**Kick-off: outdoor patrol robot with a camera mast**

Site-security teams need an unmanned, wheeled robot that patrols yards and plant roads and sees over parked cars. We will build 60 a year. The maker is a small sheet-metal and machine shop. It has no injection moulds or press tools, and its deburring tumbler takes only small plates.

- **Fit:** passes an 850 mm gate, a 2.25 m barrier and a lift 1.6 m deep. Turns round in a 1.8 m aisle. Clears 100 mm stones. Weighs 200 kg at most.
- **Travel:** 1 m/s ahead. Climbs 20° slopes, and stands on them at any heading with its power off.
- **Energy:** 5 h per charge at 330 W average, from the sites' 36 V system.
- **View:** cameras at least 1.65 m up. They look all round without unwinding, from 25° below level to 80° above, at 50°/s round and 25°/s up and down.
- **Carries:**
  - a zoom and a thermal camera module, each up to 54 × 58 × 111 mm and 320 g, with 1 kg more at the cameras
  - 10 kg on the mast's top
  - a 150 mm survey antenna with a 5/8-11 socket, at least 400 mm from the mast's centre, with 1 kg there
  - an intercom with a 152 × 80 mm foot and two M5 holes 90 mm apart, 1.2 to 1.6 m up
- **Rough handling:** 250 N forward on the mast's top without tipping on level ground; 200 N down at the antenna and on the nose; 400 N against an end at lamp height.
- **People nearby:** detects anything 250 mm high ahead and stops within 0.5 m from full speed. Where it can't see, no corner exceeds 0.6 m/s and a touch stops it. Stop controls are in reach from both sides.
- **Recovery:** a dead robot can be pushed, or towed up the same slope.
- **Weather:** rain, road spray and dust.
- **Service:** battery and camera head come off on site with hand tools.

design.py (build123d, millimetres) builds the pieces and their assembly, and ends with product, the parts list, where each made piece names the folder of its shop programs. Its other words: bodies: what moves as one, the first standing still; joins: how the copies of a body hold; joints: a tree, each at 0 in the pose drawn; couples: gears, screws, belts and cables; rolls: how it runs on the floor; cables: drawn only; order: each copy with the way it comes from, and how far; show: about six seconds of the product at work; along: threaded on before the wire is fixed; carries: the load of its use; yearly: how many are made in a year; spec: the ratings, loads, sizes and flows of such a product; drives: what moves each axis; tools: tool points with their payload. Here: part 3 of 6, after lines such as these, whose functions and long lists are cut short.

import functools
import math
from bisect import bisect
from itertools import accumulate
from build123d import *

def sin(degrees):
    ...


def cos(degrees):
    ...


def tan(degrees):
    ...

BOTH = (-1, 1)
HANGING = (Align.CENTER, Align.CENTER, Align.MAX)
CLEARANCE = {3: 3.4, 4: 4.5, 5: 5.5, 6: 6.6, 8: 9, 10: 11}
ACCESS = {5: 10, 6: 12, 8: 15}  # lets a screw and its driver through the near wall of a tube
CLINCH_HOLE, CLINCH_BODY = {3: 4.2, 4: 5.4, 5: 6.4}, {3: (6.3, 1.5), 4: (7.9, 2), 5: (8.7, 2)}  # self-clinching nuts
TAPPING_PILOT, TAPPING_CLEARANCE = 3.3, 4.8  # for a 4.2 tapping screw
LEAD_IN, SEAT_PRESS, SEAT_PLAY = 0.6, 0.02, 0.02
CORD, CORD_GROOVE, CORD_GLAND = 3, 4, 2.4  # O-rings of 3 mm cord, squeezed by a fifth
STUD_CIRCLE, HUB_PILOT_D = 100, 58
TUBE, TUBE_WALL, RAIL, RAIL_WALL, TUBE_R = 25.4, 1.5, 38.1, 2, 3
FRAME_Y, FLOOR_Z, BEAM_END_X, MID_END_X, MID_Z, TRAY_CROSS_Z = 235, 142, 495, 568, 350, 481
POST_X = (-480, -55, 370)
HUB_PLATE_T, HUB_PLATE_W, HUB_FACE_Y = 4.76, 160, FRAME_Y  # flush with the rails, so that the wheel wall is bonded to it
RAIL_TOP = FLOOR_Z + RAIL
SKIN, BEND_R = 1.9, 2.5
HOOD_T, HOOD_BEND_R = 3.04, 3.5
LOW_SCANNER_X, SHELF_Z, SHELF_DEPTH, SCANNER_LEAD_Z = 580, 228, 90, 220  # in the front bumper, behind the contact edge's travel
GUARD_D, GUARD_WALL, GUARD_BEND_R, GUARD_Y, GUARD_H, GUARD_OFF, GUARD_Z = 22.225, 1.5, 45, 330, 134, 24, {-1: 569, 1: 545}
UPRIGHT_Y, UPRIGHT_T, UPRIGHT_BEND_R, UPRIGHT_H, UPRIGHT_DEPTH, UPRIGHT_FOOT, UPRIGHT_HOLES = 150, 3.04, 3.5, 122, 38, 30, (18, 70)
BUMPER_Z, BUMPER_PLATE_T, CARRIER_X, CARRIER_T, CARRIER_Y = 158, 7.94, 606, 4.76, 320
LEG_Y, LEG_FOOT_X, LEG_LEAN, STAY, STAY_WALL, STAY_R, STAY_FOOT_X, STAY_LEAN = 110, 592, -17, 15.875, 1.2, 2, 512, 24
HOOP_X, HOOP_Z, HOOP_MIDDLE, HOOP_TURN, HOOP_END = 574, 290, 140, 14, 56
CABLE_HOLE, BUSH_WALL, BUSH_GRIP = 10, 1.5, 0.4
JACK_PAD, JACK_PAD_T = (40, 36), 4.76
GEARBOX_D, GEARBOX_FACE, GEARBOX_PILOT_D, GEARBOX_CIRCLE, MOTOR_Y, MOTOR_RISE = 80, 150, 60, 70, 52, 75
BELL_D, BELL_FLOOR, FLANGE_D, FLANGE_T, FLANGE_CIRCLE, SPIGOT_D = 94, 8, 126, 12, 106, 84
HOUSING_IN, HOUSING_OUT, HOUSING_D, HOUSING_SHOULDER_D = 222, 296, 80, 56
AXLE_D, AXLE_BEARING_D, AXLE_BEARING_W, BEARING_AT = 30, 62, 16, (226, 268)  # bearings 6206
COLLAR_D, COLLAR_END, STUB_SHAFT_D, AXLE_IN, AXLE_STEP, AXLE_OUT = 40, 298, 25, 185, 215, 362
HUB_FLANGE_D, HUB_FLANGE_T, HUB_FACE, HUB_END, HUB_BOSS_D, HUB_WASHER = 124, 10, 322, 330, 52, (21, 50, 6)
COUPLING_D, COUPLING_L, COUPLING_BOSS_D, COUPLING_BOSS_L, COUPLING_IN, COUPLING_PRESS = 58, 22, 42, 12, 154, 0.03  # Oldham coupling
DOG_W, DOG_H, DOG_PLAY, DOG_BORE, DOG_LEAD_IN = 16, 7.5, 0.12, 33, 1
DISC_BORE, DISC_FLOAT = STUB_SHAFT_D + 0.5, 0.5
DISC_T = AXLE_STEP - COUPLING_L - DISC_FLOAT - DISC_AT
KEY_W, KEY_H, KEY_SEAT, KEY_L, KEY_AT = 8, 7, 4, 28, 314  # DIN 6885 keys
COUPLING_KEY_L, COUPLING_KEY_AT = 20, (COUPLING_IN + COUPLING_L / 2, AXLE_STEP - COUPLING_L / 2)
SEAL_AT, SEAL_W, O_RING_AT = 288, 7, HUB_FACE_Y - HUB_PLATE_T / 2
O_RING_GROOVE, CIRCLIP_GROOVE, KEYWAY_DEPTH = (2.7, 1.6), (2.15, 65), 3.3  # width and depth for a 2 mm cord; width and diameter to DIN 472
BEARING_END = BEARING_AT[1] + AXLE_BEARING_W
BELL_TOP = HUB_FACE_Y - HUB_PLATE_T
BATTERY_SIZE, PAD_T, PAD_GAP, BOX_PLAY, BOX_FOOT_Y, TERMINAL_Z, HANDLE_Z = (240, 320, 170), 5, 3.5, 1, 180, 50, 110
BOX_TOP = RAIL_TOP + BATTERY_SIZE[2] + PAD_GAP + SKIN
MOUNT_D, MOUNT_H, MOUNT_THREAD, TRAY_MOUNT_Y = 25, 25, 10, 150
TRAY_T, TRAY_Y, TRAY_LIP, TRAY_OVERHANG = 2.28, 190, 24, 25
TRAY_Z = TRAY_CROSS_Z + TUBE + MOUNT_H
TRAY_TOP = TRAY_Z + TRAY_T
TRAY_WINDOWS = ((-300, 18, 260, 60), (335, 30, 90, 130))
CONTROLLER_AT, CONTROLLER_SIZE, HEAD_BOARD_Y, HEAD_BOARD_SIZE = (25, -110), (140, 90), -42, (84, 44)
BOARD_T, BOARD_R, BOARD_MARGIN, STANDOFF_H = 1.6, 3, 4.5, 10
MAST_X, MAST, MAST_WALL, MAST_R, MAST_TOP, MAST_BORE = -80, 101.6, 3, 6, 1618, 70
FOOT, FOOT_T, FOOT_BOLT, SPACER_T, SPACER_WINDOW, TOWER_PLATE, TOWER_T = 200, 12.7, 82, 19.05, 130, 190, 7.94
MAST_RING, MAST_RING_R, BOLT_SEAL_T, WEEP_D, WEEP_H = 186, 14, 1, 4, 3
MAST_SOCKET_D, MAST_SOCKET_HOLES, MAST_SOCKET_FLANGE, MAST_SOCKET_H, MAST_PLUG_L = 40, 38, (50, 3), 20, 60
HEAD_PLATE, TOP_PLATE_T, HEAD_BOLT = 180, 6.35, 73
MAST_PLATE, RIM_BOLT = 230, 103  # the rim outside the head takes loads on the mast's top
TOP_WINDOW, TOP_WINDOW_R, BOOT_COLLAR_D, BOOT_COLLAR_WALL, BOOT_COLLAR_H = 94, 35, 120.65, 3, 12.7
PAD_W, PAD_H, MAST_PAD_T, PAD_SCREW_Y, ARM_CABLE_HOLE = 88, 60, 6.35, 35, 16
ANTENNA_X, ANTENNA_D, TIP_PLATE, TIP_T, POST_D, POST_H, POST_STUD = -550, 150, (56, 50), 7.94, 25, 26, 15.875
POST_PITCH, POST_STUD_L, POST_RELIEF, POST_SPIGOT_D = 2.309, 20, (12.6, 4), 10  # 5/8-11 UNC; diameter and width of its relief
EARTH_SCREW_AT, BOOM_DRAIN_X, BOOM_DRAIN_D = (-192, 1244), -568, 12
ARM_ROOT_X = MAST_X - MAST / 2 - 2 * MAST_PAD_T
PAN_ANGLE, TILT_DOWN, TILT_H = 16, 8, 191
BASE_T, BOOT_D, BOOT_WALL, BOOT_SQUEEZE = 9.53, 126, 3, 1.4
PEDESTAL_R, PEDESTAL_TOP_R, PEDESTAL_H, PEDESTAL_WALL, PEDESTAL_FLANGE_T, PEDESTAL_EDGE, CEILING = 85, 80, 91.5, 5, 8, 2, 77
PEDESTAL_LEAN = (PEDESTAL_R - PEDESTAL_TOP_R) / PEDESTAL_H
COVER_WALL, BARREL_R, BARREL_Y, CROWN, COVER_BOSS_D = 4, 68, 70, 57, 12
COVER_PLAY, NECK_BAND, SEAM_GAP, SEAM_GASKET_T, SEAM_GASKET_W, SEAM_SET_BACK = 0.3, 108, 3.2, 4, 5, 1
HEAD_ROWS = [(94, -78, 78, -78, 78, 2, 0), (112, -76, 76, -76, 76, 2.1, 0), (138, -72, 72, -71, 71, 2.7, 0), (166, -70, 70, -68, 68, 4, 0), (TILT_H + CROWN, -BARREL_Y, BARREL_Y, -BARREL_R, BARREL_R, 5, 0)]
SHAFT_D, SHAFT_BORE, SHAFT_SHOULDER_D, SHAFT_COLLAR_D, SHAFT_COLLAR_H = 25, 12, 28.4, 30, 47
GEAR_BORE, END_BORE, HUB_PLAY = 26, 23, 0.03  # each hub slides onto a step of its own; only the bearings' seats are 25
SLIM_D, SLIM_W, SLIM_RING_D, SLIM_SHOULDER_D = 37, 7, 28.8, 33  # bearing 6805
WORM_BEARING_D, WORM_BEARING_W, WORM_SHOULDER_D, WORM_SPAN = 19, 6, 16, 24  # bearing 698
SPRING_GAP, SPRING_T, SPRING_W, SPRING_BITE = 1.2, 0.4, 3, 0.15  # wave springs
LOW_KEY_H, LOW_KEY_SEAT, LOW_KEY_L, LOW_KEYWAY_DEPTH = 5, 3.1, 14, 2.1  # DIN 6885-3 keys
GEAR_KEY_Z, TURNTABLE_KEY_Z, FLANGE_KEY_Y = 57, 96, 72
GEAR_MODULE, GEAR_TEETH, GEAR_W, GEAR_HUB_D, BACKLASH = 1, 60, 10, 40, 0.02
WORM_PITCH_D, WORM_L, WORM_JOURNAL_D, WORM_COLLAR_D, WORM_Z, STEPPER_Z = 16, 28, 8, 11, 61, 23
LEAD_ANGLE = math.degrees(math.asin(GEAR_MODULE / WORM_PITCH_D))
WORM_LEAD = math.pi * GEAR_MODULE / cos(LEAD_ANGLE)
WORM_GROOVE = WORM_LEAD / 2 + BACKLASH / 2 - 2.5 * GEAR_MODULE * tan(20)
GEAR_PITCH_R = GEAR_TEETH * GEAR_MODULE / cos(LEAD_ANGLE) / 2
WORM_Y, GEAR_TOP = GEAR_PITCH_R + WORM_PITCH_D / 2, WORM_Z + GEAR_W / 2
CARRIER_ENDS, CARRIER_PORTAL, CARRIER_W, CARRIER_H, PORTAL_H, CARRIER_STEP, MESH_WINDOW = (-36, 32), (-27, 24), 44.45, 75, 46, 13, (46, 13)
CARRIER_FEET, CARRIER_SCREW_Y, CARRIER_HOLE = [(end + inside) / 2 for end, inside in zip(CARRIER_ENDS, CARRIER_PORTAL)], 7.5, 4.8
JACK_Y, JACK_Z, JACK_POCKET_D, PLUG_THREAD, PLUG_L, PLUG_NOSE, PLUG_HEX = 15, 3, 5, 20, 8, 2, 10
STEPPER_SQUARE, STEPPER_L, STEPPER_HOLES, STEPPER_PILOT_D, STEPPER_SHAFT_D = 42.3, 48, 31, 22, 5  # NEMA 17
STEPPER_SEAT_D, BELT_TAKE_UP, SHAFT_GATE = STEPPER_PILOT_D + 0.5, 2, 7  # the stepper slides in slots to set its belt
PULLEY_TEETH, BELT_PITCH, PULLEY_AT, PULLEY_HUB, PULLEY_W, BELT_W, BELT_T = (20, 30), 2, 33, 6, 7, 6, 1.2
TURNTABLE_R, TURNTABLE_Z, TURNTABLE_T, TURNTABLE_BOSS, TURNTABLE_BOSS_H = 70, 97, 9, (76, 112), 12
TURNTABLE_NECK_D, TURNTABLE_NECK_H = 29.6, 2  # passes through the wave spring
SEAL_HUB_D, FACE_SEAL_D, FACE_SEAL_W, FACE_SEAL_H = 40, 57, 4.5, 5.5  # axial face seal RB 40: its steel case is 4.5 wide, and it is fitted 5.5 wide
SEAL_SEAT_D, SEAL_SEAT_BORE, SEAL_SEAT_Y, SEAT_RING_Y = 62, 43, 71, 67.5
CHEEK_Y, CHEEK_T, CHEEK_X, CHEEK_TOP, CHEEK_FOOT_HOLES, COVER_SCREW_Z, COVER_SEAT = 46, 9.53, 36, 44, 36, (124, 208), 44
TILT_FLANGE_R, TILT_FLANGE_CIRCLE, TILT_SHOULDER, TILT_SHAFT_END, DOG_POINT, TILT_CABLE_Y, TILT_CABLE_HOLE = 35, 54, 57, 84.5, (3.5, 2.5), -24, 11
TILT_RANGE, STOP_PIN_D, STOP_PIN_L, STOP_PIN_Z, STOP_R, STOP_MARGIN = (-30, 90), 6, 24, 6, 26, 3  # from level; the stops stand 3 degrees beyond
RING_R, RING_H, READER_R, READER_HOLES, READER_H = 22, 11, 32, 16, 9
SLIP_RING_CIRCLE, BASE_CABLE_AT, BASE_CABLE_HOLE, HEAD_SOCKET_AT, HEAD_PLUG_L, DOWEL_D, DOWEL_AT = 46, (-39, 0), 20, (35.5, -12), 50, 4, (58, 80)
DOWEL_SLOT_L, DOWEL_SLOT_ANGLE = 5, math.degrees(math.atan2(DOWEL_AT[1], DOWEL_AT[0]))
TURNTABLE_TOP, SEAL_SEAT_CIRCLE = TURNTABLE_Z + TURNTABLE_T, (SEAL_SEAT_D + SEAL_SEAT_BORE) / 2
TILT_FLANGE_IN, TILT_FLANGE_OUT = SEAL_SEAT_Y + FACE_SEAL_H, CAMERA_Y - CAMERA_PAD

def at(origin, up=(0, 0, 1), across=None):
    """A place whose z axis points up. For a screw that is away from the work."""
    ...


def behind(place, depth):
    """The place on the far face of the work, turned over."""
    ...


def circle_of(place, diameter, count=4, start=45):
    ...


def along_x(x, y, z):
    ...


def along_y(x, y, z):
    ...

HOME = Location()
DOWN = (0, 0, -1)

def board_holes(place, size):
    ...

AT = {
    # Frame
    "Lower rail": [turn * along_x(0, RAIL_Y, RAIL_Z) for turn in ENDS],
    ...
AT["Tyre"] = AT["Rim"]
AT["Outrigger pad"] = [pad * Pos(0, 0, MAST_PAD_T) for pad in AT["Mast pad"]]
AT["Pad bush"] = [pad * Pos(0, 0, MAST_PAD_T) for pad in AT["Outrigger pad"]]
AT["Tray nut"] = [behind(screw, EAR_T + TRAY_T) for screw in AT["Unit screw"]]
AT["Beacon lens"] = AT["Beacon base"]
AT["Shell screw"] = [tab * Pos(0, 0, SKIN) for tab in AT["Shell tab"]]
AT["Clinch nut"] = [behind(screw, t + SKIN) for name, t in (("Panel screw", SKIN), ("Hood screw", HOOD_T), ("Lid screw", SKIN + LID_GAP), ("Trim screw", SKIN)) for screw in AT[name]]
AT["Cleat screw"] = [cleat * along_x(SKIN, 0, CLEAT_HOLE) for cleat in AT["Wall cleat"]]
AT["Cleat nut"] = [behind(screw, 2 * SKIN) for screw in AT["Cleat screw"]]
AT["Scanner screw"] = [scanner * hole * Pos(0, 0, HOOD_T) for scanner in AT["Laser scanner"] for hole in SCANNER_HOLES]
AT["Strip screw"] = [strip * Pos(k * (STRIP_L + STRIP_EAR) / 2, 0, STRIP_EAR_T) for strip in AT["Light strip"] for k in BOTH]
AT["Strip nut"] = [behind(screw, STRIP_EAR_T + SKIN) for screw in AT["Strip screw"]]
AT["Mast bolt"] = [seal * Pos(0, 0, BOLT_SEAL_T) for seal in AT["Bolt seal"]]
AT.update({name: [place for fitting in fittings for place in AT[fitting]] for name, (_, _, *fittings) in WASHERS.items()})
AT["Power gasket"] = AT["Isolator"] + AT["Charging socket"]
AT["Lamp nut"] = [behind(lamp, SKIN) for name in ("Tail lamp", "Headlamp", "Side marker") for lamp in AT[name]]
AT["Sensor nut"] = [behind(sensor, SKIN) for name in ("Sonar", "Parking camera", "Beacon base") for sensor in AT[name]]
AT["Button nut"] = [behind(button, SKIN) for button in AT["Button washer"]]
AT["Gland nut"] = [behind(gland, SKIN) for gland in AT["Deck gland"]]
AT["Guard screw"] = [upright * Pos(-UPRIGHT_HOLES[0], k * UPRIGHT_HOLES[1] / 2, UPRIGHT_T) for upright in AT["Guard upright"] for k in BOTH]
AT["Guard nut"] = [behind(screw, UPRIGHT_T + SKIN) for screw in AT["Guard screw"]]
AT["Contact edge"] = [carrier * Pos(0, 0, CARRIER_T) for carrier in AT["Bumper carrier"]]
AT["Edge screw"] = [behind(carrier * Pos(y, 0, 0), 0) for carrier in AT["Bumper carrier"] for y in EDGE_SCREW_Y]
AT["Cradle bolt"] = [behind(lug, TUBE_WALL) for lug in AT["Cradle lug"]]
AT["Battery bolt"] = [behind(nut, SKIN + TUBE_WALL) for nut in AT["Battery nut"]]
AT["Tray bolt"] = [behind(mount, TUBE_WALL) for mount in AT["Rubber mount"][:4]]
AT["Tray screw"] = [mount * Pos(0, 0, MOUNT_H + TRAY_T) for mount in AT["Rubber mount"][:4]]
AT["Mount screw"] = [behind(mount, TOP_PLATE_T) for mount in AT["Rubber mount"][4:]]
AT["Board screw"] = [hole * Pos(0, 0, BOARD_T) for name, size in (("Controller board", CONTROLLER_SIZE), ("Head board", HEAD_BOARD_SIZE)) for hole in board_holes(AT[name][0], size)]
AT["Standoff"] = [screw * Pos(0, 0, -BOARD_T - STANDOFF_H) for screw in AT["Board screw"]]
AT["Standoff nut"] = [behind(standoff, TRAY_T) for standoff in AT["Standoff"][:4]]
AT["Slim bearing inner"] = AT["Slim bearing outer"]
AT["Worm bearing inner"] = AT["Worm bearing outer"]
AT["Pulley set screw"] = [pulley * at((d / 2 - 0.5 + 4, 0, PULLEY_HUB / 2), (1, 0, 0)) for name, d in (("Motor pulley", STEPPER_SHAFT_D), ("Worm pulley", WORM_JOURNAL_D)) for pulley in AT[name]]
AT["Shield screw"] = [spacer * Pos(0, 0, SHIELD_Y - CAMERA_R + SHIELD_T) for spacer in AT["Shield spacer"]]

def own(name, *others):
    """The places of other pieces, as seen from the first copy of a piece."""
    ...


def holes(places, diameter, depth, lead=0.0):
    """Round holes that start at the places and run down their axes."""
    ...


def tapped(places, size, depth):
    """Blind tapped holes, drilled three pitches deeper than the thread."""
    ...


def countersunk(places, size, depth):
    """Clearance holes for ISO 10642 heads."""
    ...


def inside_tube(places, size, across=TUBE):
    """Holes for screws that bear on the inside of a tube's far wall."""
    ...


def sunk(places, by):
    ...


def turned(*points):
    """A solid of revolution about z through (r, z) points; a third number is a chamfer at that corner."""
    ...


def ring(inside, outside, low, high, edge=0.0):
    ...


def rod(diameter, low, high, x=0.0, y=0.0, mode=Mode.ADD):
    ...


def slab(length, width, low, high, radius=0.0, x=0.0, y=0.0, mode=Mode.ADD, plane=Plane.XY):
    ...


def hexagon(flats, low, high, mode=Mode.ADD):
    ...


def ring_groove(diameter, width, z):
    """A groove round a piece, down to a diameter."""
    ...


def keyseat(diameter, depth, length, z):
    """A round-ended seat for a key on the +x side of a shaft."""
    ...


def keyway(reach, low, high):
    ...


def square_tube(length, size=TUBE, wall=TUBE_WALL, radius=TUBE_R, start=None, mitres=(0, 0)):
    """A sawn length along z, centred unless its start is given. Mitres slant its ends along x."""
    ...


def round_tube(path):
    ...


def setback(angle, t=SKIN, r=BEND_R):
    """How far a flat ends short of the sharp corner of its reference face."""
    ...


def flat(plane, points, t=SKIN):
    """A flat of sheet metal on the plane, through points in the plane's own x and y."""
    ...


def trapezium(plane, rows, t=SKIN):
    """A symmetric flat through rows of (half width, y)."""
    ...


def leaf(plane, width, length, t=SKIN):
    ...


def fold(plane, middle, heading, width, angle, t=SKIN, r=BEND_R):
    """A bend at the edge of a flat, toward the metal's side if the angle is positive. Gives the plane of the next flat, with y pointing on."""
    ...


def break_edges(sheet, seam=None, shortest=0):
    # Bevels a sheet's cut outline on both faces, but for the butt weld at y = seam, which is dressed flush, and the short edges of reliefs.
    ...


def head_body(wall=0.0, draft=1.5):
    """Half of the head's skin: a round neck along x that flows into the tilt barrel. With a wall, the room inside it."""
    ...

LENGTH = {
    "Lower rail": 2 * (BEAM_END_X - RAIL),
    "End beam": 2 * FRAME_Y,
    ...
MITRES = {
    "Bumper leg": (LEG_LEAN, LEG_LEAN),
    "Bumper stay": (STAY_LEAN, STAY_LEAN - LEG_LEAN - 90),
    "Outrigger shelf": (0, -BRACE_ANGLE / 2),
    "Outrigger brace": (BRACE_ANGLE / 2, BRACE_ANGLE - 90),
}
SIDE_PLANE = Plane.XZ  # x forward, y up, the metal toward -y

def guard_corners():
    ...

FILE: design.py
def make_guard_ring():
    with BuildPart() as guard:
        with BuildLine() as path:
            FilletPolyline(*guard_corners(), radius=GUARD_BEND_R)
        round_tube(path.wire())
    return guard.part


def make_guard_upright():
    t, r = UPRIGHT_T, UPRIGHT_BEND_R
    start = t / 2 - setback(90, t, r)
    with BuildPart() as upright:
        slab(UPRIGHT_FOOT + start, UPRIGHT_H, 0, t, x=(start - UPRIGHT_FOOT) / 2)
        leaf(fold(Plane.XY, (start, 0), 0, UPRIGHT_H, 90, t, r), UPRIGHT_H, UPRIGHT_DEPTH - t - r, t)
        holes([along_x(t, side * GUARD_H / 2, GUARD_OFF) for side in BOTH], GUARD_D, 2 * t)
        holes(own("Guard upright", "Guard screw"), 7, t + 1, 1)
    return upright.part


def make_bumper_plate(brushed=True):
    with BuildPart() as plate:
        slab(2 * FRAME_Y, RAIL, 0, BUMPER_PLATE_T, 2)
        Hole(CABLE_HOLE / 2)
        holes(own("Bumper plate", "Bumper bolt"), 8, 50)
        if brushed:
            break_edges(plate.part)
    return plate.part


def make_bumper_stub():
    with BuildPart() as stub:
        square_tube(LENGTH["Bumper stub"])
    return stub.part


def make_scanner_shelf():
    # Between the front bumper's legs; the low scanner hangs under it, out of the rain
    with BuildPart() as shelf:
        slab(SHELF_DEPTH, 2 * LEG_Y - TUBE, 0, HOOD_T, 8)
        holes(own("Scanner shelf", "Scanner screw"), CLEARANCE[4], HOOD_T + 1, 1)
    return shelf.part


def make_jack_pad():
    # Under each outer bumper stub: takes a jack or stand while the belly pan is off
    with BuildPart() as pad:
        slab(*JACK_PAD, -JACK_PAD_T, 0, 4)
    return pad.part


def make_bumper_carrier(brushed=True):
    with BuildPart() as carrier:
        slab(2 * CARRIER_Y, RAIL, 0, CARRIER_T, 4)
        holes(own("Bumper carrier", "Bumper plate")[:1], CABLE_HOLE, 0, CARRIER_X)
        holes(own("Bumper carrier", "Edge screw"), CLEARANCE[6], 8, 1)
        if brushed:
            break_edges(carrier.part)
    return carrier.part


def make_bumper_leg():
    with BuildPart() as leg:
        square_tube(LENGTH["Bumper leg"], start=0, mitres=MITRES["Bumper leg"])
    return leg.part


def make_bumper_stay():
    with BuildPart() as stay:
        square_tube(LENGTH["Bumper stay"], STAY, STAY_WALL, STAY_R, 0, MITRES["Bumper stay"])
    return stay.part


def hoop_corners():
    corner = HOOP_MIDDLE / 2 + GUARD_BEND_R * tan(HOOP_TURN / 2)
    end = HOOP_END + GUARD_BEND_R * tan(HOOP_TURN / 2)
    tip = (-end * sin(HOOP_TURN), corner + end * cos(HOOP_TURN))
    return [(tip[0], -tip[1]), (0, -corner), (0, corner), tip]


def make_bumper_hoop():
    # Also takes the tow strap
    with BuildPart() as hoop:
        with BuildLine() as path:
            FilletPolyline(*hoop_corners(), radius=GUARD_BEND_R)
        round_tube(path.wire())
    return hoop.part


# ---------------------------------------------------------------- Wheel drive

SHAFT_PLAY = 0.04  # comes off the diameter of a shaft that slides into its seat


def make_bell():
    # Two screws of its own hold it, with gearbox and motor, while the bearing housing is off
    c, floor, r = LEAD_IN, GEARBOX_FACE + BELL_FLOOR, SPIGOT_D / 2
    with BuildPart() as bell:
        turned((GEARBOX_PILOT_D / 2, GEARBOX_FACE, c), (BELL_D / 2, GEARBOX_FACE, 1), (BELL_D / 2, BELL_TOP - 15), (FLANGE_D / 2, BELL_TOP - 15, 1), (FLANGE_D / 2, BELL_TOP, c), (r, BELL_TOP, c), (r, floor), (GEARBOX_PILOT_D / 2, floor))
        holes(own("Bell", "Gearbox screw"), CLEARANCE[6], BELL_FLOOR + 1)
        holes(own("Bell", "Housing bolt"), 10, 35)
        holes(own("Bell", "Bell screw")[:2], 6, 22)
    return bell.part


def make_bearing_housing():
    c, r, bore = LEAD_IN, (SPIGOT_D - SHAFT_PLAY) / 2, AXLE_BEARING_D / 2
    flange = HUB_FACE_Y + FLANGE_T
    with BuildPart() as housing:
        turned((HOUSING_SHOULDER_D / 2, HOUSING_IN, c), (r, HOUSING_IN, 1), (r, HUB_FACE_Y), (FLANGE_D / 2, HUB_FACE_Y, c), (FLANGE_D / 2, flange, 1), (HOUSING_D / 2, flange), (HOUSING_D / 2, HOUSING_OUT, 2), (bore, HOUSING_OUT, 0.8), (bore, BEARING_AT[0]), (HOUSING_SHOULDER_D / 2, BEARING_AT[0]))
        rod(CIRCLIP_GROOVE[1], BEARING_END, BEARING_END + CIRCLIP_GROOVE[0], mode=Mode.SUBTRACT)
        ring_groove(SPIGOT_D - 2 * O_RING_GROOVE[1], O_RING_GROOVE[0], O_RING_AT)
        holes(own("Bearing housing", "Housing bolt"), CLEARANCE[10], FLANGE_T + 1)
        holes(own("Bearing housing", "Bell screw")[:2], ACCESS[6], 0, FLANGE_T + 1)
    return housing.part


def make_axle():
    c, r, stub = LEAD_IN, AXLE_D / 2, STUB_SHAFT_D / 2
    seat, step, relief = r - SHAFT_PLAY / 4, HUB_END - 1, BEARING_AT[0] - 2
    with BuildPart() as axle:
        turned((0, AXLE_IN), (stub, AXLE_IN, 1), (stub, AXLE_STEP), (r, AXLE_STEP, 1.2), (r, relief), (13.8, relief), (13.8, relief + 3), (r, relief + 3), (r, BEARING_END),
               (COLLAR_D / 2, BEARING_END, 1), (COLLAR_D / 2, COLLAR_END, c), (seat, COLLAR_END), (seat, step, c),
               (8.8, step), (8.8, step + 3), (10, step + 3), (10, AXLE_OUT, 1.2), (0, AXLE_OUT))
        keyseat(STUB_SHAFT_D, KEY_SEAT, COUPLING_KEY_L, COUPLING_KEY_AT[1])
        keyseat(AXLE_D, KEY_SEAT, KEY_L, KEY_AT)
    return axle.part


def make_outer_spacer():
    with BuildPart() as spacer:
        ring(HOUSING_SHOULDER_D, AXLE_BEARING_D - 0.1, 0, BEARING_AT[1] - BEARING_AT[0] - AXLE_BEARING_W, 0.4)
    return spacer.part


def make_inner_spacer():
    with BuildPart() as spacer:
        ring(AXLE_D + 0.1, 37, 0, BEARING_AT[1] - BEARING_AT[0] - AXLE_BEARING_W, 0.4)
    return spacer.part


def coupling_blank():
    bore, top = (STUB_SHAFT_D - COUPLING_PRESS) / 2, COUPLING_L + DOG_H
    with BuildPart() as blank:
        turned((bore, 0, LEAD_IN), (COUPLING_BOSS_D / 2, 0, LEAD_IN), (COUPLING_BOSS_D / 2, COUPLING_BOSS_L), (COUPLING_D / 2, COUPLING_BOSS_L, LEAD_IN), (COUPLING_D / 2, top, 1), (DOG_BORE / 2, top, 1), (DOG_BORE / 2, COUPLING_L), (bore, COUPLING_L))
    return blank.part


def make_coupling():
    # A hub of the Oldham coupling, with two bevelled dogs. It is shrunk on: the fit alone carries 260 N m, so the key doesn't fret
    flank, top = (DOG_W - DOG_PLAY) / 2, COUPLING_L + DOG_H
    with BuildPart() as coupling:
        add(coupling_blank())
        with BuildSketch(Plane.XZ):
            Polygon((flank, COUPLING_L), (COUPLING_D, COUPLING_L), (COUPLING_D, top), (flank - DOG_LEAD_IN, top), (flank, top - DOG_LEAD_IN), align=None)
            mirror(about=Plane.YZ)
        extrude(amount=COUPLING_D, both=True, mode=Mode.SUBTRACT)
        keyway(STUB_SHAFT_D / 2 + KEYWAY_DEPTH, 0, COUPLING_L)
    return coupling.part


def disc_blank():
    with BuildPart() as blank:
        ring(DISC_BORE, COUPLING_D, 0, DISC_T, LEAD_IN)
    return blank.part


def make_coupling_disc():
    # Floats in grease between the hubs' dogs, so that gearbox and axle may lie 0.25 out of line.
    # It hangs on the gearbox's stub within that much of the axis, and the bevels of dogs and slot draw it in from 1.6; the axle is turned by hand until the dogs drop home
    wall, c = DOG_W / 2, LEAD_IN
    with BuildPart() as disc:
        add(disc_blank())
        with BuildSketch(Plane.YZ, Plane((0, 0, DISC_T), x_dir=(1, 0, 0), z_dir=(0, 1, 0))):
            Polygon((-wall - c, 0), (wall + c, 0), (wall, c), (wall, DOG_H), (-wall, DOG_H), (-wall, c), align=None)
        extrude(amount=COUPLING_D, both=True, mode=Mode.SUBTRACT)
    return disc.part


def make_hub():
    c, back, pilot = LEAD_IN, HUB_FACE - HUB_FLANGE_T, (HUB_PILOT_D - 0.1) / 2
    with BuildPart() as hub:
        turned((AXLE_D / 2, COLLAR_END, 0.8), (HUB_BOSS_D / 2, COLLAR_END, 1), (HUB_BOSS_D / 2, back), (HUB_FLANGE_D / 2, back, c), (HUB_FLANGE_D / 2, HUB_FACE, c), (pilot, HUB_FACE), (pilot, HUB_END, 1), (AXLE_D / 2, HUB_END, c))
        keyway(AXLE_D / 2 + KEYWAY_DEPTH, COLLAR_END, HUB_END)
        holes(own("Hub", "Wheel stud"), 10, HUB_FLANGE_T + 1)
    return hub.part


# ---------------------------------------------------------------- Battery box, tray and boards


def make_cradle_rail():
    with BuildPart() as rail:
        square_tube(LENGTH["Cradle rail"])
        inside_tube(own("Cradle rail", "Battery bolt"), 6)
        inside_tube(own("Cradle rail", "Cradle bolt"), 8)
    return rail.part


def make_cradle_cross_tube():
    with BuildPart() as tube:
        square_tube(LENGTH["Cradle cross tube"])
    return tube.part

def make_battery_box():
    lid, back = Plane((0, 0, BOX_TOP), x_dir=(1, 0, 0), z_dir=DOWN), setback(90)
    half_x, half_y = (size / 2 + BOX_PLAY + SKIN for size in BATTERY_SIZE[:2])
    length, width, drop = 2 * (half_x - back - 3), 2 * (half_y - back - 3), BOX_TOP - back - RAIL_TOP - SKIN - setback(-90)
    with BuildPart() as box:
        with BuildSketch(lid):
            Rectangle(2 * (half_x - back), 2 * (half_y - back))
            with GridLocations(2 * (half_x - back), 2 * (half_y - back), 2, 2):
                Circle(3, mode=Mode.SUBTRACT)
        extrude(amount=SKIN)
        for k in BOTH:
            leaf(fold(lid, (k * (half_x - back), 0), 90 - 90 * k, width, 90), width, 40)
            wall = fold(lid, (0, k * (half_y - back)), 90 * k, length, 90)
            leaf(wall, length, drop)
            leaf(fold(wall, (0, drop), 90, length, -90), length, 26)
        holes(AT["Battery nut"], 7, 3, 1)
    return box.part


def make_battery_pad():
    with BuildPart() as pad:
        slab(BATTERY_SIZE[0] - 10, BATTERY_SIZE[1] - 10, 0, PAD_T, 5)
    return pad.part


def make_tray():
    floor = Plane((POST_X[1], 0, TRAY_Z))
    length, half = POST_X[2] - POST_X[0] + 2 * TRAY_OVERHANG, TRAY_Y - setback(90, TRAY_T)
    with BuildPart() as tray:
        slab(length, 2 * half, 0, TRAY_T, plane=floor)
        for side in BOTH:
            leaf(fold(floor, (0, side * half), 90 * side, length, 90, TRAY_T), length, TRAY_LIP, TRAY_T)
        for x, y, long, wide in TRAY_WINDOWS:
            slab(long, wide, TRAY_Z - 1, TRAY_TOP + 1, 15, x, y, Mode.SUBTRACT)
        holes(AT["Tray screw"], 7, 4, 1)
        holes(AT["Unit screw"], CLINCH_HOLE[4], 6)
        holes(AT["Standoff"][:4], CLINCH_HOLE[3], 4, 1)
    return tray.part


def bare_board(size):
    slab(*size, 0, BOARD_T, BOARD_R)
    holes(board_holes(HOME, size), 3.2, 1, BOARD_T + 1)


def make_controller_board():
    with BuildPart() as board:
        bare_board(CONTROLLER_SIZE)
    return board.part


def make_head_board():
    with BuildPart() as board:
        bare_board(HEAD_BOARD_SIZE)
    return board.part


# ---------------------------------------------------------------- Mast and outrigger


def spacer_blank():
    with BuildPart() as blank:
        slab(FOOT, FOOT, 0, SPACER_T, 10)
        slab(SPACER_WINDOW, SPACER_WINDOW, 0, SPACER_T, 15, mode=Mode.SUBTRACT)
    return blank.part


def make_mast_spacer():
    # An O-ring in each face, outside the bolts, seals the joint and leaves it metal on metal
    with BuildPart() as spacer:
        add(spacer_blank())
        holes(own("Mast spacer", "Mast bolt"), CLEARANCE[8], 40)
        with BuildSketch(Plane.XY, Plane.XY.offset(SPACER_T - CORD_GLAND)):
            for more, mode in ((CORD_GROOVE, Mode.ADD), (-CORD_GROOVE, Mode.SUBTRACT)):
                RectangleRounded(MAST_RING + more, MAST_RING + more, MAST_RING_R + more / 2, mode=mode)
        extrude(amount=CORD_GLAND, mode=Mode.SUBTRACT)
    return spacer.part


def make_mast_foot():
    # The mast's socket closes its bore
    with BuildPart() as foot:
        slab(FOOT, FOOT, 0, FOOT_T, 10)
        Hole(MAST_SOCKET_D / 2)
        holes(own("Mast foot", "Mast bolt"), CLEARANCE[8], 20, 1)
        holes(own("Mast foot", "Whip antenna"), 8, 20, 1)
        tapped(sunk(own("Mast foot", "Socket screw"), MAST_SOCKET_FLANGE[1]), 4, 8.2)
    return foot.part


def make_mast_tube():
    with BuildPart() as mast:
        square_tube(LENGTH["Mast tube"], MAST, MAST_WALL, MAST_R, 0)
        holes(own("Mast tube", "Outrigger screw"), 6, 20)
        holes(own("Mast tube", "Mast pad"), ARM_CABLE_HOLE, 8, 1)
        holes(own("Mast tube", "Whip bush"), CABLE_HOLE, 8, 1)
        holes(own("Mast tube", "Mast screw"), 5, 8, 1)
        holes([along_x(MAST / 2, 0, WEEP_H)], WEEP_D, 8, 1)  # lets condensate out; the weld to the foot stops short of it
    return mast.part


def make_mast_top_plate():
    with BuildPart() as plate:
        slab(MAST_PLATE, MAST_PLATE, 0, TOP_PLATE_T, 10)
        slab(TOP_WINDOW, TOP_WINDOW, 0, TOP_PLATE_T, TOP_WINDOW_R, mode=Mode.SUBTRACT)
        holes(own("Mast top plate", "Mount screw"), CLEARANCE[6], 10, 1)
        holes([Pos(i * RIM_BOLT, j * RIM_BOLT, TOP_PLATE_T) for i in (-1, 0, 1) for j in (-1, 0, 1) if i or j], CLEARANCE[6], TOP_PLATE_T + 1, 1)
    return plate.part


def make_boot_collar():
    # Welded all round, from inside. It centres the boot, which is stretched over it, and dams the water on the top plate
    with BuildPart() as collar:
        ring(BOOT_COLLAR_D - 2 * BOOT_COLLAR_WALL, BOOT_COLLAR_D, 0, BOOT_COLLAR_H)
    return collar.part


def make_mast_pad():
    with BuildPart() as pad:
        slab(PAD_W, PAD_H, 0, MAST_PAD_T, 6)
        Hole(ARM_CABLE_HOLE / 2)
        holes(own("Mast pad", "Outrigger screw"), 6, 20)
    return pad.part


def make_outrigger_pad():
    with BuildPart() as pad:
        slab(PAD_W, PAD_H, 0, MAST_PAD_T, 6)
        Hole(ARM_CABLE_HOLE / 2)
        holes(own("Outrigger pad", "Outrigger screw"), CLEARANCE[6], 10, 1)
    return pad.part


def make_outrigger_boom():
    with BuildPart() as boom:
        square_tube(LENGTH["Outrigger boom"], RAIL, RAIL_WALL, start=0)
        holes([at((-RAIL / 2, 0, ARM_ROOT_X - BOOM_DRAIN_X), (-1, 0, 0))], BOOM_DRAIN_D, 5, 1)
    return boom.part


def make_outrigger_shelf():
    with BuildPart() as shelf:
        square_tube(LENGTH["Outrigger shelf"], RAIL, RAIL_WALL, start=0, mitres=MITRES["Outrigger shelf"])
        inside_tube(own("Outrigger shelf", "Intercom screw"), 5, RAIL)
        holes(own("Outrigger shelf", "Intercom"), CABLE_HOLE, 5, 1)
        holes(own("Outrigger shelf", "Earth screw"), TAPPING_PILOT, 5, 1)
    return shelf.part


def make_outrigger_brace():
    with BuildPart() as brace:
        square_tube(LENGTH["Outrigger brace"], RAIL, RAIL_WALL, start=0, mitres=MITRES["Outrigger brace"])
    return brace.part


def make_tip_plate():
    with BuildPart() as plate:
        slab(*TIP_PLATE, 0, TIP_T, 6)
        Hole(POST_SPIGOT_D / 2)
    return plate.part


def make_antenna_post():
    """A spigot that places it for welding, and the surveyors' 5/8-11 UNC stud on top."""
    stud, spigot, (relief_d, relief_w), top = POST_STUD / 2, POST_SPIGOT_D / 2 - 0.2, POST_RELIEF, POST_H + POST_STUD_L
    with BuildPart() as post:
        turned((0, -7), (spigot, -7, 1), (spigot, 0), (POST_D / 2, 0, LEAD_IN), (POST_D / 2, POST_H, LEAD_IN), (relief_d / 2, POST_H), (relief_d / 2, POST_H + relief_w), (stud, POST_H + relief_w), (stud, top, 1.5), (0, top))
    return post.part


# ---------------------------------------------------------------- Head

CEILING_BOSS_D, CAST_DRAFT = 88, 2


def make_boot():
    with BuildPart() as boot:
        ring(BOOT_D - 2 * BOOT_WALL, BOOT_D, -BOOT_SQUEEZE, MOUNT_H + BOOT_SQUEEZE)
    return boot.part


def bearing_seat(diameter, width, shoulder_d, through, place=HOME, fit=-SEAT_PRESS):
    """A bore with a lead-in, down from the place to a shoulder: N7, or G7 for a ring that floats."""
    holes([place], diameter + fit, width)
    holes([place], shoulder_d, through + 1)
    with Locations(place):
        Cone(diameter / 2 - 1, diameter / 2 + 0.4, 1.4, align=HANGING, mode=Mode.SUBTRACT)


def make_head_base():
    with BuildPart() as base:
        slab(HEAD_PLATE, HEAD_PLATE, -BASE_T, 0, 10)
        bearing_seat(SLIM_D, SLIM_W, SLIM_SHOULDER_D, BASE_T)
        holes(own("Head base", "Head bolt"), CLEARANCE[6], 20)
        holes(own("Head base", "Plate screw"), CARRIER_HOLE, 12, 1)
        holes(own("Head base", "Slip ring screw"), 3, 14)
        holes(own("Head base", "Standoff"), 3, 12, 1)
        holes(own("Head base", "Head dowel") + own("Head base", "Carrier dowel")[:2], DOWEL_D - SEAT_PRESS, 6, 8)
        holes(own("Head base", "Pedestal screw"), 5, 20)
        holes(own("Head base", "Head socket"), 16, 12, 1)
        holes(own("Head base", "Base bush"), BASE_CABLE_HOLE, 12, 1)
    return base.part


def pedestal_body(stock=0.0):
    """The pedestal's outside, with stock on the faces that are machined."""
    with BuildPart() as body:
        with BuildSketch(Plane.XY.offset(-stock)):
            RectangleRounded(*[HEAD_PLATE + 2 * stock * tan(CAST_DRAFT)] * 2, 10)
        extrude(amount=PEDESTAL_FLANGE_T + stock, taper=CAST_DRAFT)
        edge = (PEDESTAL_TOP_R + PEDESTAL_LEAN * PEDESTAL_EDGE, PEDESTAL_H - PEDESTAL_EDGE)  # bevelled, to shed the covers' run-off
        turned((0, 0), (PEDESTAL_R, 0), edge, (edge[0] - PEDESTAL_EDGE - stock, PEDESTAL_H + stock), (0, PEDESTAL_H + stock))
        fillet(body.edges().filter_by(GeomType.CIRCLE).filter_by(lambda e: abs(e.arc_center.Z - PEDESTAL_FLANGE_T) < 0.01 and e.radius > 50), 3)
    return body.part


def pedestal_room(stock=0.0):
    # The cored room for the pan drive
    roof, inside = PEDESTAL_H - 9, PEDESTAL_R - PEDESTAL_WALL
    with BuildPart() as room:
        with BuildSketch(Plane.XZ) as section:
            Polygon((0, -stock), (inside + PEDESTAL_LEAN * stock, -stock), (inside - PEDESTAL_LEAN * roof, roof), (CEILING_BOSS_D / 2 + 6, roof), (CEILING_BOSS_D / 2 - stock, CEILING - stock), (0, CEILING - stock), align=None)
            fillet(section.vertices().group_by(Axis.Y)[-1], 4)
        revolve(axis=Axis.Z)
    return room.part


def make_pedestal():
    with BuildPart() as pedestal:
        add(pedestal_body())
        add(pedestal_room(), mode=Mode.SUBTRACT)
        # The upper bearing floats under a wave spring, which takes up the stack's tolerance; the lower one carries the head
        bearing_seat(SLIM_D, SLIM_W + SPRING_GAP, SLIM_SHOULDER_D, PEDESTAL_H - CEILING, behind(HOME, -CEILING), SEAT_PLAY)
        holes(own("Pedestal", "Head bolt"), CLEARANCE[6], 10, 1)
        holes(own("Pedestal", "Pedestal screw"), CLEARANCE[5], 10, 1)
        # One dowel places it, in a reamed hole; the other only clocks it, in a slot that points at the first
        placing, clocking = own("Pedestal", "Head dowel")
        holes([placing], DOWEL_D + SEAT_PLAY, 1, 15)
        with BuildSketch(Plane(clocking)):
            SlotOverall(DOWEL_SLOT_L, DOWEL_D + SEAT_PLAY, rotation=DOWEL_SLOT_ANGLE)
        extrude(amount=2 * PEDESTAL_FLANGE_T, mode=Mode.SUBTRACT)
        holes(own("Pedestal", "Test plug"), 5, PEDESTAL_WALL + 2, 1)  # the port for the head's leak test
        tapped(sunk(own("Pedestal", "Encoder screw")[:2], READER_H - 4), 3, 7)
    return pedestal.part


def shaft_middle(low):
    """What both of the head's shafts have from the first bearing's shoulder on: collar, worm wheel's seat, and the step to the second bearing's seat."""
    shoulder, collar, seat, step = SHAFT_SHOULDER_D / 2, SHAFT_COLLAR_D / 2, (GEAR_BORE - HUB_PLAY) / 2, GEAR_TOP - 0.5
    points = [(SHAFT_D / 2, 0), (shoulder, 0), (shoulder, 1), (collar, 2), (collar, SHAFT_COLLAR_H), (seat, SHAFT_COLLAR_H), (seat, step - 0.5), (SHAFT_D / 2, step)]
    return [(r, low + z) for r, z in points]


def make_spindle():
    # Hollow pan shaft with two keyseats and an M20 x 1.5 nose
    c, r, seat, bearing, step = 0.5, SHAFT_D / 2, (END_BORE - HUB_PLAY) / 2, CEILING + SLIM_W - 0.5, TURNTABLE_TOP - 0.5
    with BuildPart() as spindle:
        turned((SHAFT_BORE / 2, -SLIM_W, c), (r, -SLIM_W, c), *shaft_middle(0), (r, bearing, c), (seat, bearing), (seat, step, c), (8.9, step), (8.9, step + 2.5), (10, step + 2.5), (10, step + 14.5, 1), (SHAFT_BORE / 2, step + 14.5, c))
        keyseat(GEAR_BORE, LOW_KEY_SEAT, LOW_KEY_L, GEAR_KEY_Z)
        keyseat(END_BORE, LOW_KEY_SEAT, LOW_KEY_L, TURNTABLE_KEY_Z)
        holes(own("Spindle", "Slip ring set screw"), 4, 9, 4)
    return spindle.part


def make_tilt_shaft():
    # Hollow, with a port for the cameras' leads and a radial stop pin. Each end has a shoulder, a key, and a hole for the set screw's dog point
    c, r, seat, end = 0.5, SHAFT_D / 2, (END_BORE - HUB_PLAY) / 2, TILT_SHAFT_END
    tip = [(r, TILT_SHOULDER, 0.3), (seat, TILT_SHOULDER), (seat, end, c), (SHAFT_BORE / 2, end, c)]
    with BuildPart() as shaft:
        turned(*[(radius, -z, *edge) for radius, z, *edge in tip[::-1]], *shaft_middle(-CHEEK_Y), *tip)
        keyseat(GEAR_BORE, LOW_KEY_SEAT, LOW_KEY_L, GEAR_KEY_Z - CHEEK_Y)
        for side in BOTH:
            keyseat(END_BORE, LOW_KEY_SEAT, LOW_KEY_L, side * FLANGE_KEY_Y)
        holes(own("Tilt shaft", "Flange set screw"), DOG_POINT[0] + 0.1, 30)
        holes(own("Tilt shaft", "Stop pin"), STOP_PIN_D - SEAT_PRESS, 4, 10)
        holes([at((0, -SHAFT_COLLAR_D / 2, TILT_CABLE_Y), (0, -1, 0))], TILT_CABLE_HOLE, SHAFT_COLLAR_D / 2, 1)
    return shaft.part


def make_tilt_spacer():
    # Between worm wheel and encoder ring
    with BuildPart() as spacer:
        ring(SHAFT_D + 0.1, 31, 0, 2 * CHEEK_Y - RING_H - GEAR_TOP, 0.4)
    return spacer.part


def gear_outline(z):
    """The worm wheel's involute teeth at a height, turned by its right-hand helix."""
    base_r, twist = GEAR_PITCH_R * cos(20), math.degrees(z * tan(LEAD_ANGLE) / GEAR_PITCH_R)

    def involute(r):
        return math.degrees(math.sqrt((r / base_r) ** 2 - 1) - math.acos(base_r / r))

    def flank(tooth, hand):
        half = 90 / GEAR_TEETH - math.degrees(BACKLASH / 2 / GEAR_PITCH_R) + involute(GEAR_PITCH_R)
        radii = [GEAR_PITCH_R + k * GEAR_MODULE for k in (-1.25, 0, 1)]
        return [Vector(r, 0, 0).rotate(Axis.Z, twist + 360 * tooth / GEAR_TEETH + hand * (half - involute(r))) for r in radii]

    with BuildSketch(Plane.XY.offset(z)) as teeth:
        with BuildLine():
            for tooth in range(GEAR_TEETH):
                rising, falling = flank(tooth, -1), flank(tooth, 1)
                ThreePointArc(*rising)
                Line(rising[-1], falling[-1])
                ThreePointArc(*falling[::-1])
                Line(falling[0], flank(tooth + 1, -1)[0])
        make_face()
    return teeth.sketch


def worm_wheel_hub():
    low, c = SHAFT_COLLAR_H - WORM_Z, 0.4
    turned((GEAR_BORE / 2, low, c), (GEAR_HUB_D / 2, low, c), (GEAR_HUB_D / 2, GEAR_W / 2), (GEAR_BORE / 2, GEAR_W / 2, c))


def worm_wheel_blank():
    with BuildPart() as blank:
        ring(GEAR_HUB_D - 4, 2 * (GEAR_PITCH_R + GEAR_MODULE), -GEAR_W / 2, GEAR_W / 2)
        worm_wheel_hub()
    return blank.part


def make_worm_wheel():
    # Hobbed straight through, then lapped in with its own worm while the carrier closes the centres by 0.15. That hollows each flank 0.05 deep, so that it bears along a line 3 long:
    # 340 MPa on two teeth at 8 N m, and 200 MPa under the cameras and their payload. Teeth as hobbed, on a keyed hub
    with BuildPart() as wheel:
        loft([gear_outline(k * GEAR_W / 2) for k in BOTH], ruled=True)
        Hole(GEAR_HUB_D / 2 - 2)
        worm_wheel_hub()
        keyway(GEAR_BORE / 2 + LOW_KEYWAY_DEPTH, SHAFT_COLLAR_H - WORM_Z, GEAR_W / 2)
    return wheel.part


WORM_END = PULLEY_AT + PULLEY_HUB + PULLEY_W + 1


def worm_blank():
    journal, collar, tip, half = WORM_JOURNAL_D / 2, WORM_COLLAR_D / 2, WORM_PITCH_D / 2 + GEAR_MODULE, WORM_L / 2
    with BuildPart() as blank:
        turned((0, -WORM_SPAN - WORM_BEARING_W), (journal, -WORM_SPAN - WORM_BEARING_W, 0.5), (journal, -WORM_SPAN), (collar, -WORM_SPAN), (collar, -half), (tip, -half, 1), (tip, half, 1), (collar, half), (collar, WORM_SPAN),
               (journal, WORM_SPAN), (journal, WORM_END, 0.5), (0, WORM_END))
    return blank.part


def make_worm():
    # Single start, right hand, case-hardened to 58 HRC and polished
    root, depth = WORM_PITCH_D / 2 - 1.25 * GEAR_MODULE, 2.5 * GEAR_MODULE
    wide = WORM_GROOVE / 2 + depth * tan(20)
    with BuildPart() as groove:
        with BuildLine():
            Helix(WORM_LEAD, WORM_LEAD, root)
        with BuildSketch(Plane.XZ):
            Polygon((root, -WORM_GROOVE / 2), (root + depth, -wide), (root + depth, wide), (root, WORM_GROOVE / 2), align=None)
        sweep(is_frenet=True)
    with BuildPart() as worm:
        add(worm_blank())
        for turn in range(-5, 5):
            with Locations((0, 0, turn * WORM_LEAD)):
                add(groove.part, mode=Mode.SUBTRACT)
        slab(1, WORM_JOURNAL_D, PULLEY_AT, WORM_END, x=WORM_JOURNAL_D / 2, mode=Mode.SUBTRACT)
    return worm.part


def make_worm_carrier():
    # A portal over the stepper, with one bore for both of the worm's bearings; the bore is packed with synthetic PTFE gear grease, NLGI 2.
    # It swings on a dowel: it is pushed into tight mesh, backed off 0.04 by its jack screw, and clamped
    (rear, front), (start, end), half = CARRIER_ENDS, CARRIER_PORTAL, CARRIER_W / 2
    mouth, motor_wall = at((rear, 0, WORM_Z), (-1, 0, 0)), Plane((end, 0, STEPPER_Z), x_dir=(0, 1, 0), z_dir=(1, 0, 0))
    with BuildPart() as carrier:
        slab(front - rear, CARRIER_W, 0, CARRIER_H, x=(front + rear) / 2)
        slab(end - start, CARRIER_W, 0, PORTAL_H, x=(start + end) / 2, mode=Mode.SUBTRACT)
        slab(2 * (front - rear), half, PORTAL_H, CARRIER_H, y=-CARRIER_STEP - half / 2, mode=Mode.SUBTRACT)
        slab(*MESH_WINDOW, 4, half, 4, y=WORM_Z, mode=Mode.SUBTRACT, plane=SIDE_PLANE)
        holes([mouth], WORM_SHOULDER_D, front - rear)
        holes([mouth], WORM_BEARING_D + SEAT_PLAY, WORM_SPAN + WORM_BEARING_W - rear)
        holes([mouth], PLUG_THREAD, -rear - WORM_SPAN - WORM_BEARING_W - 0.3)
        with BuildSketch(motor_wall):
            SlotCenterToCenter(BELT_TAKE_UP, STEPPER_SEAT_D, rotation=90)
            Rectangle(half, SHAFT_GATE, align=(Align.MIN, Align.CENTER))
            with GridLocations(STEPPER_HOLES, STEPPER_HOLES, 2, 2):
                SlotCenterToCenter(BELT_TAKE_UP, CLEARANCE[3], rotation=90)
        extrude(amount=front - end, mode=Mode.SUBTRACT)
        tapped(sunk(own("Worm carrier", "Plate screw")[:4], BASE_T), 4, 8)
        for x, y, diameter in zip(CARRIER_FEET, (JACK_Y, 0), (JACK_POCKET_D, DOWEL_D + SEAT_PLAY)):
            rod(diameter, 0, 7, x, y, Mode.SUBTRACT)
        rod(DOWEL_D - 0.2, 0, 8, CARRIER_FEET[1], mode=Mode.SUBTRACT)
        holes(own("Worm carrier", "Jack screw")[:1], 3, 7, 1)
    return carrier.part


def worm_plug_blank():
    with BuildPart() as blank:
        nose, recess = WORM_BEARING_D / 2 - 0.3, WORM_SHOULDER_D / 2
        turned((PLUG_HEX / 2, 0.5), (recess, 0.5), (recess, 0), (nose, 0), (nose, PLUG_NOSE), (PLUG_THREAD / 2, PLUG_NOSE, 0.5), (PLUG_THREAD / 2, PLUG_L), (PLUG_HEX / 2, PLUG_L))
    return blank.part


def make_worm_plug():
    # M20 x 1: bears on the outer ring of the worm's rear bearing and takes out the end float
    with BuildPart() as plug:
        add(worm_plug_blank())
        hexagon(PLUG_HEX + 0.1, 0, PLUG_L, Mode.SUBTRACT)
    return plug.part


NECK_GROOVE_D, SEAT_GROOVE_D = (diameter + 2 * (COVER_PLAY - CORD_GLAND) for diameter in (2 * TURNTABLE_R, SEAL_SEAT_D))


def make_turntable():
    # Keyed to the spindle. The cheeks are screwed to the flats of its boss, and the covers close on an O-ring in its rim
    c, low, foot, top = LEAD_IN, CEILING + SLIM_W, (SLIM_SHOULDER_D - 1) / 2, TURNTABLE_TOP + TURNTABLE_BOSS_H
    neck, neck_top = TURNTABLE_NECK_D / 2, low + TURNTABLE_NECK_H
    inner, outer = (diameter / 2 for diameter in TURNTABLE_BOSS)
    with BuildPart() as table:
        turned((END_BORE / 2, low, c), (neck, low, 0.4), (neck, neck_top), (foot, neck_top + foot - neck), (foot, PEDESTAL_H + 0.6), (SEAL_HUB_D / 2, PEDESTAL_H + 0.6, c), (SEAL_HUB_D / 2, TURNTABLE_Z),
               (TURNTABLE_R, TURNTABLE_Z, c), (TURNTABLE_R, TURNTABLE_TOP, c), (outer, TURNTABLE_TOP), (outer, top, 1), (inner, top, c), (inner, TURNTABLE_TOP), (END_BORE / 2, TURNTABLE_TOP, c))
        ring_groove(NECK_GROOVE_D, CORD_GROOVE, TURNTABLE_Z + TURNTABLE_T / 2)
        for side in BOTH:
            slab(2 * outer, outer, TURNTABLE_TOP, top, y=side * (CHEEK_Y + outer / 2), mode=Mode.SUBTRACT)
        keyway(END_BORE / 2 + LOW_KEYWAY_DEPTH, low, TURNTABLE_TOP)
        holes(own("Turntable", "Cheek screw"), 5, 30)
    return table.part


def cheek_plate(name, stock):
    """The outline and holes that both cheeks share, with stock on the foot, which is milled."""
    trapezium(Plane.XY.offset(-CHEEK_T), [(CHEEK_X - 14, -CHEEK_TOP), (CHEEK_X, 14 - CHEEK_TOP), (CHEEK_X, TILT_H - TURNTABLE_TOP + stock)], CHEEK_T)
    holes(own(name, "Cheek screw"), CLEARANCE[5], CHEEK_T + 1, 1)
    countersunk(circle_of(HOME, SEAL_SEAT_CIRCLE, 2, 90), 4, CHEEK_T + 1)
    tapped(sunk(own(name, "Cover screw"), COVER_SEAT - CHEEK_X), 4, 9)


def make_cheek(stock=0.0):
    # Carries the tilt drive, the fixed bearing and the end stops
    with BuildPart() as cheek:
        cheek_plate("Cheek", stock)
        bearing_seat(SLIM_D, SLIM_W, SLIM_SHOULDER_D, CHEEK_T)
        holes(own("Cheek", "Plate screw")[4:], CARRIER_HOLE, CHEEK_T + 1, 1)
        holes(own("Cheek", "Carrier dowel")[2:], DOWEL_D - SEAT_PRESS, 6, 8)
        holes(own("Cheek", "Stop dowel"), STOP_PIN_D - SEAT_PRESS, 1, CHEEK_T + 1)
    return cheek.part


def make_idler_cheek(stock=0.0):
    # Carries the encoder's head, and a bearing that floats on a wave spring
    with BuildPart() as cheek:
        cheek_plate("Idler cheek", stock)
        bearing_seat(SLIM_D, SLIM_W + SPRING_GAP, SLIM_SHOULDER_D, CHEEK_T, fit=SEAT_PLAY)
        holes([Pos(k * READER_HOLES / 2, -READER_R, 0) for k in BOTH], 3, CHEEK_T + 1, 1)
    return cheek.part


def make_seal_seat():
    # Its turned face is the track of a tilt seal's lip; the covers close on an O-ring in its rim
    with BuildPart() as seat:
        ring(SEAL_SEAT_BORE, SEAL_SEAT_D, 0, SEAL_SEAT_Y - CHEEK_Y - CHEEK_T, 0.4)
        ring_groove(SEAT_GROOVE_D, CORD_GROOVE, SEAT_RING_Y - CHEEK_Y - CHEEK_T)
        tapped(sunk(own("Seal seat", "Seat screw")[:2], CHEEK_T), 4, 7.6)
    return seat.part


def cover_room(stock=0.0):
    # The cored room, with four bosses that run out of its wall, and a band at the neck that is milled to the turntable
    with BuildPart() as bosses:
        with BuildSketch(Plane.XY.offset(CHEEK_X)):
            with Locations(*[(z, side * (CHEEK_Y + CHEEK_T / 2 + 15)) for z in COVER_SCREW_Z for side in BOTH]):
                SlotCenterToCenter(30, COVER_BOSS_D, rotation=90)
        extrude(amount=42, taper=-4)
        add(head_body(COVER_WALL / 2), mode=Mode.INTERSECT)
    with BuildPart() as neck:
        with Locations(along_x(NECK_BAND, 0, 0)):
            Cylinder(TURNTABLE_R + COVER_PLAY - stock, NECK_BAND - HEAD_ROWS[0][0] + 1, align=HANGING)
        split(bisect_by=Plane.XY.offset(-1))
    with BuildPart() as room:
        add(head_body(COVER_WALL))
        add(bosses.part, mode=Mode.SUBTRACT)
        wall = room.faces().sort_by(SortBy.AREA)[-1]
        fillet([edge for root in wall.inner_wires() for edge in root.edges()], 2)
        split(bisect_by=Plane.YZ.offset(NECK_BAND))
        add(neck.part)
    return room.part


def make_head_cover():
    seats = own("Head cover", "Cover screw")[:4]
    with BuildPart() as cover:
        add(head_body())
        add(cover_room(), mode=Mode.SUBTRACT)
        holes([along_y(TILT_H, BARREL_Y + 5, 0)], SEAL_SEAT_D + 2 * COVER_PLAY, 2 * BARREL_Y + 10)
        holes(seats, CLEARANCE[4], 10)
        holes(seats, 8, 0, 30)
        split(bisect_by=Plane.XY.offset(SEAM_GAP / 2))
    return cover.part


def make_crown_gasket():
    # Between the covers' rims above the tilt shaft, squeezed by a fifth
    low, top, half = TILT_H + SEAL_SEAT_D / 2, TILT_H + CROWN - SEAM_SET_BACK, BARREL_Y - SEAM_SET_BACK
    with BuildPart() as gasket:
        trapezium(Plane.XY.rotated((0, 0, -90)), [(half, low), (half, top)], SEAM_GASKET_T)
        slab(2 * (top - SEAM_GASKET_W - low), 2 * (half - SEAM_GASKET_W), 0, SEAM_GASKET_T, 1, x=low, mode=Mode.SUBTRACT)
    return gasket.part


def make_neck_gasket():
    # Between the covers' rims, from the turntable's O-ring up to the seal seat's
    edge = [(x, half - SEAM_SET_BACK) for x, _, half, *_ in HEAD_ROWS[:3]] + [(TILT_H - SEAL_SEAT_D / 2, BARREL_Y - SEAM_SET_BACK)]
    with BuildPart() as gasket:
        flat(Plane.XY, [(edge[0][0], TURNTABLE_R), (NECK_BAND, TURNTABLE_R), *[(x, y - SEAM_GASKET_W) for x, y in edge[2:]], *edge[::-1]], SEAM_GASKET_T)
    return gasket.part


def make_tilt_flange():
    # A key takes the torque; the set screw's dog point stands in the shaft, so that the camera can't walk off
    c = 0.3
    with BuildPart() as flange:
        turned((END_BORE / 2, TILT_SHOULDER, c), (SEAL_HUB_D / 2, TILT_SHOULDER, 1), (SEAL_HUB_D / 2, TILT_FLANGE_IN), (TILT_FLANGE_R, TILT_FLANGE_IN, LEAD_IN), (TILT_FLANGE_R, TILT_FLANGE_OUT, LEAD_IN), (END_BORE / 2, TILT_FLANGE_OUT, c))
        keyway(END_BORE / 2 + LOW_KEYWAY_DEPTH, TILT_SHOULDER, TILT_FLANGE_OUT)
        countersunk(own("Tilt flange", "Flange screw")[:4], 5, 12)
        holes(own("Tilt flange", "Flange set screw")[:1], 5, 26, 5)
    return flange.part
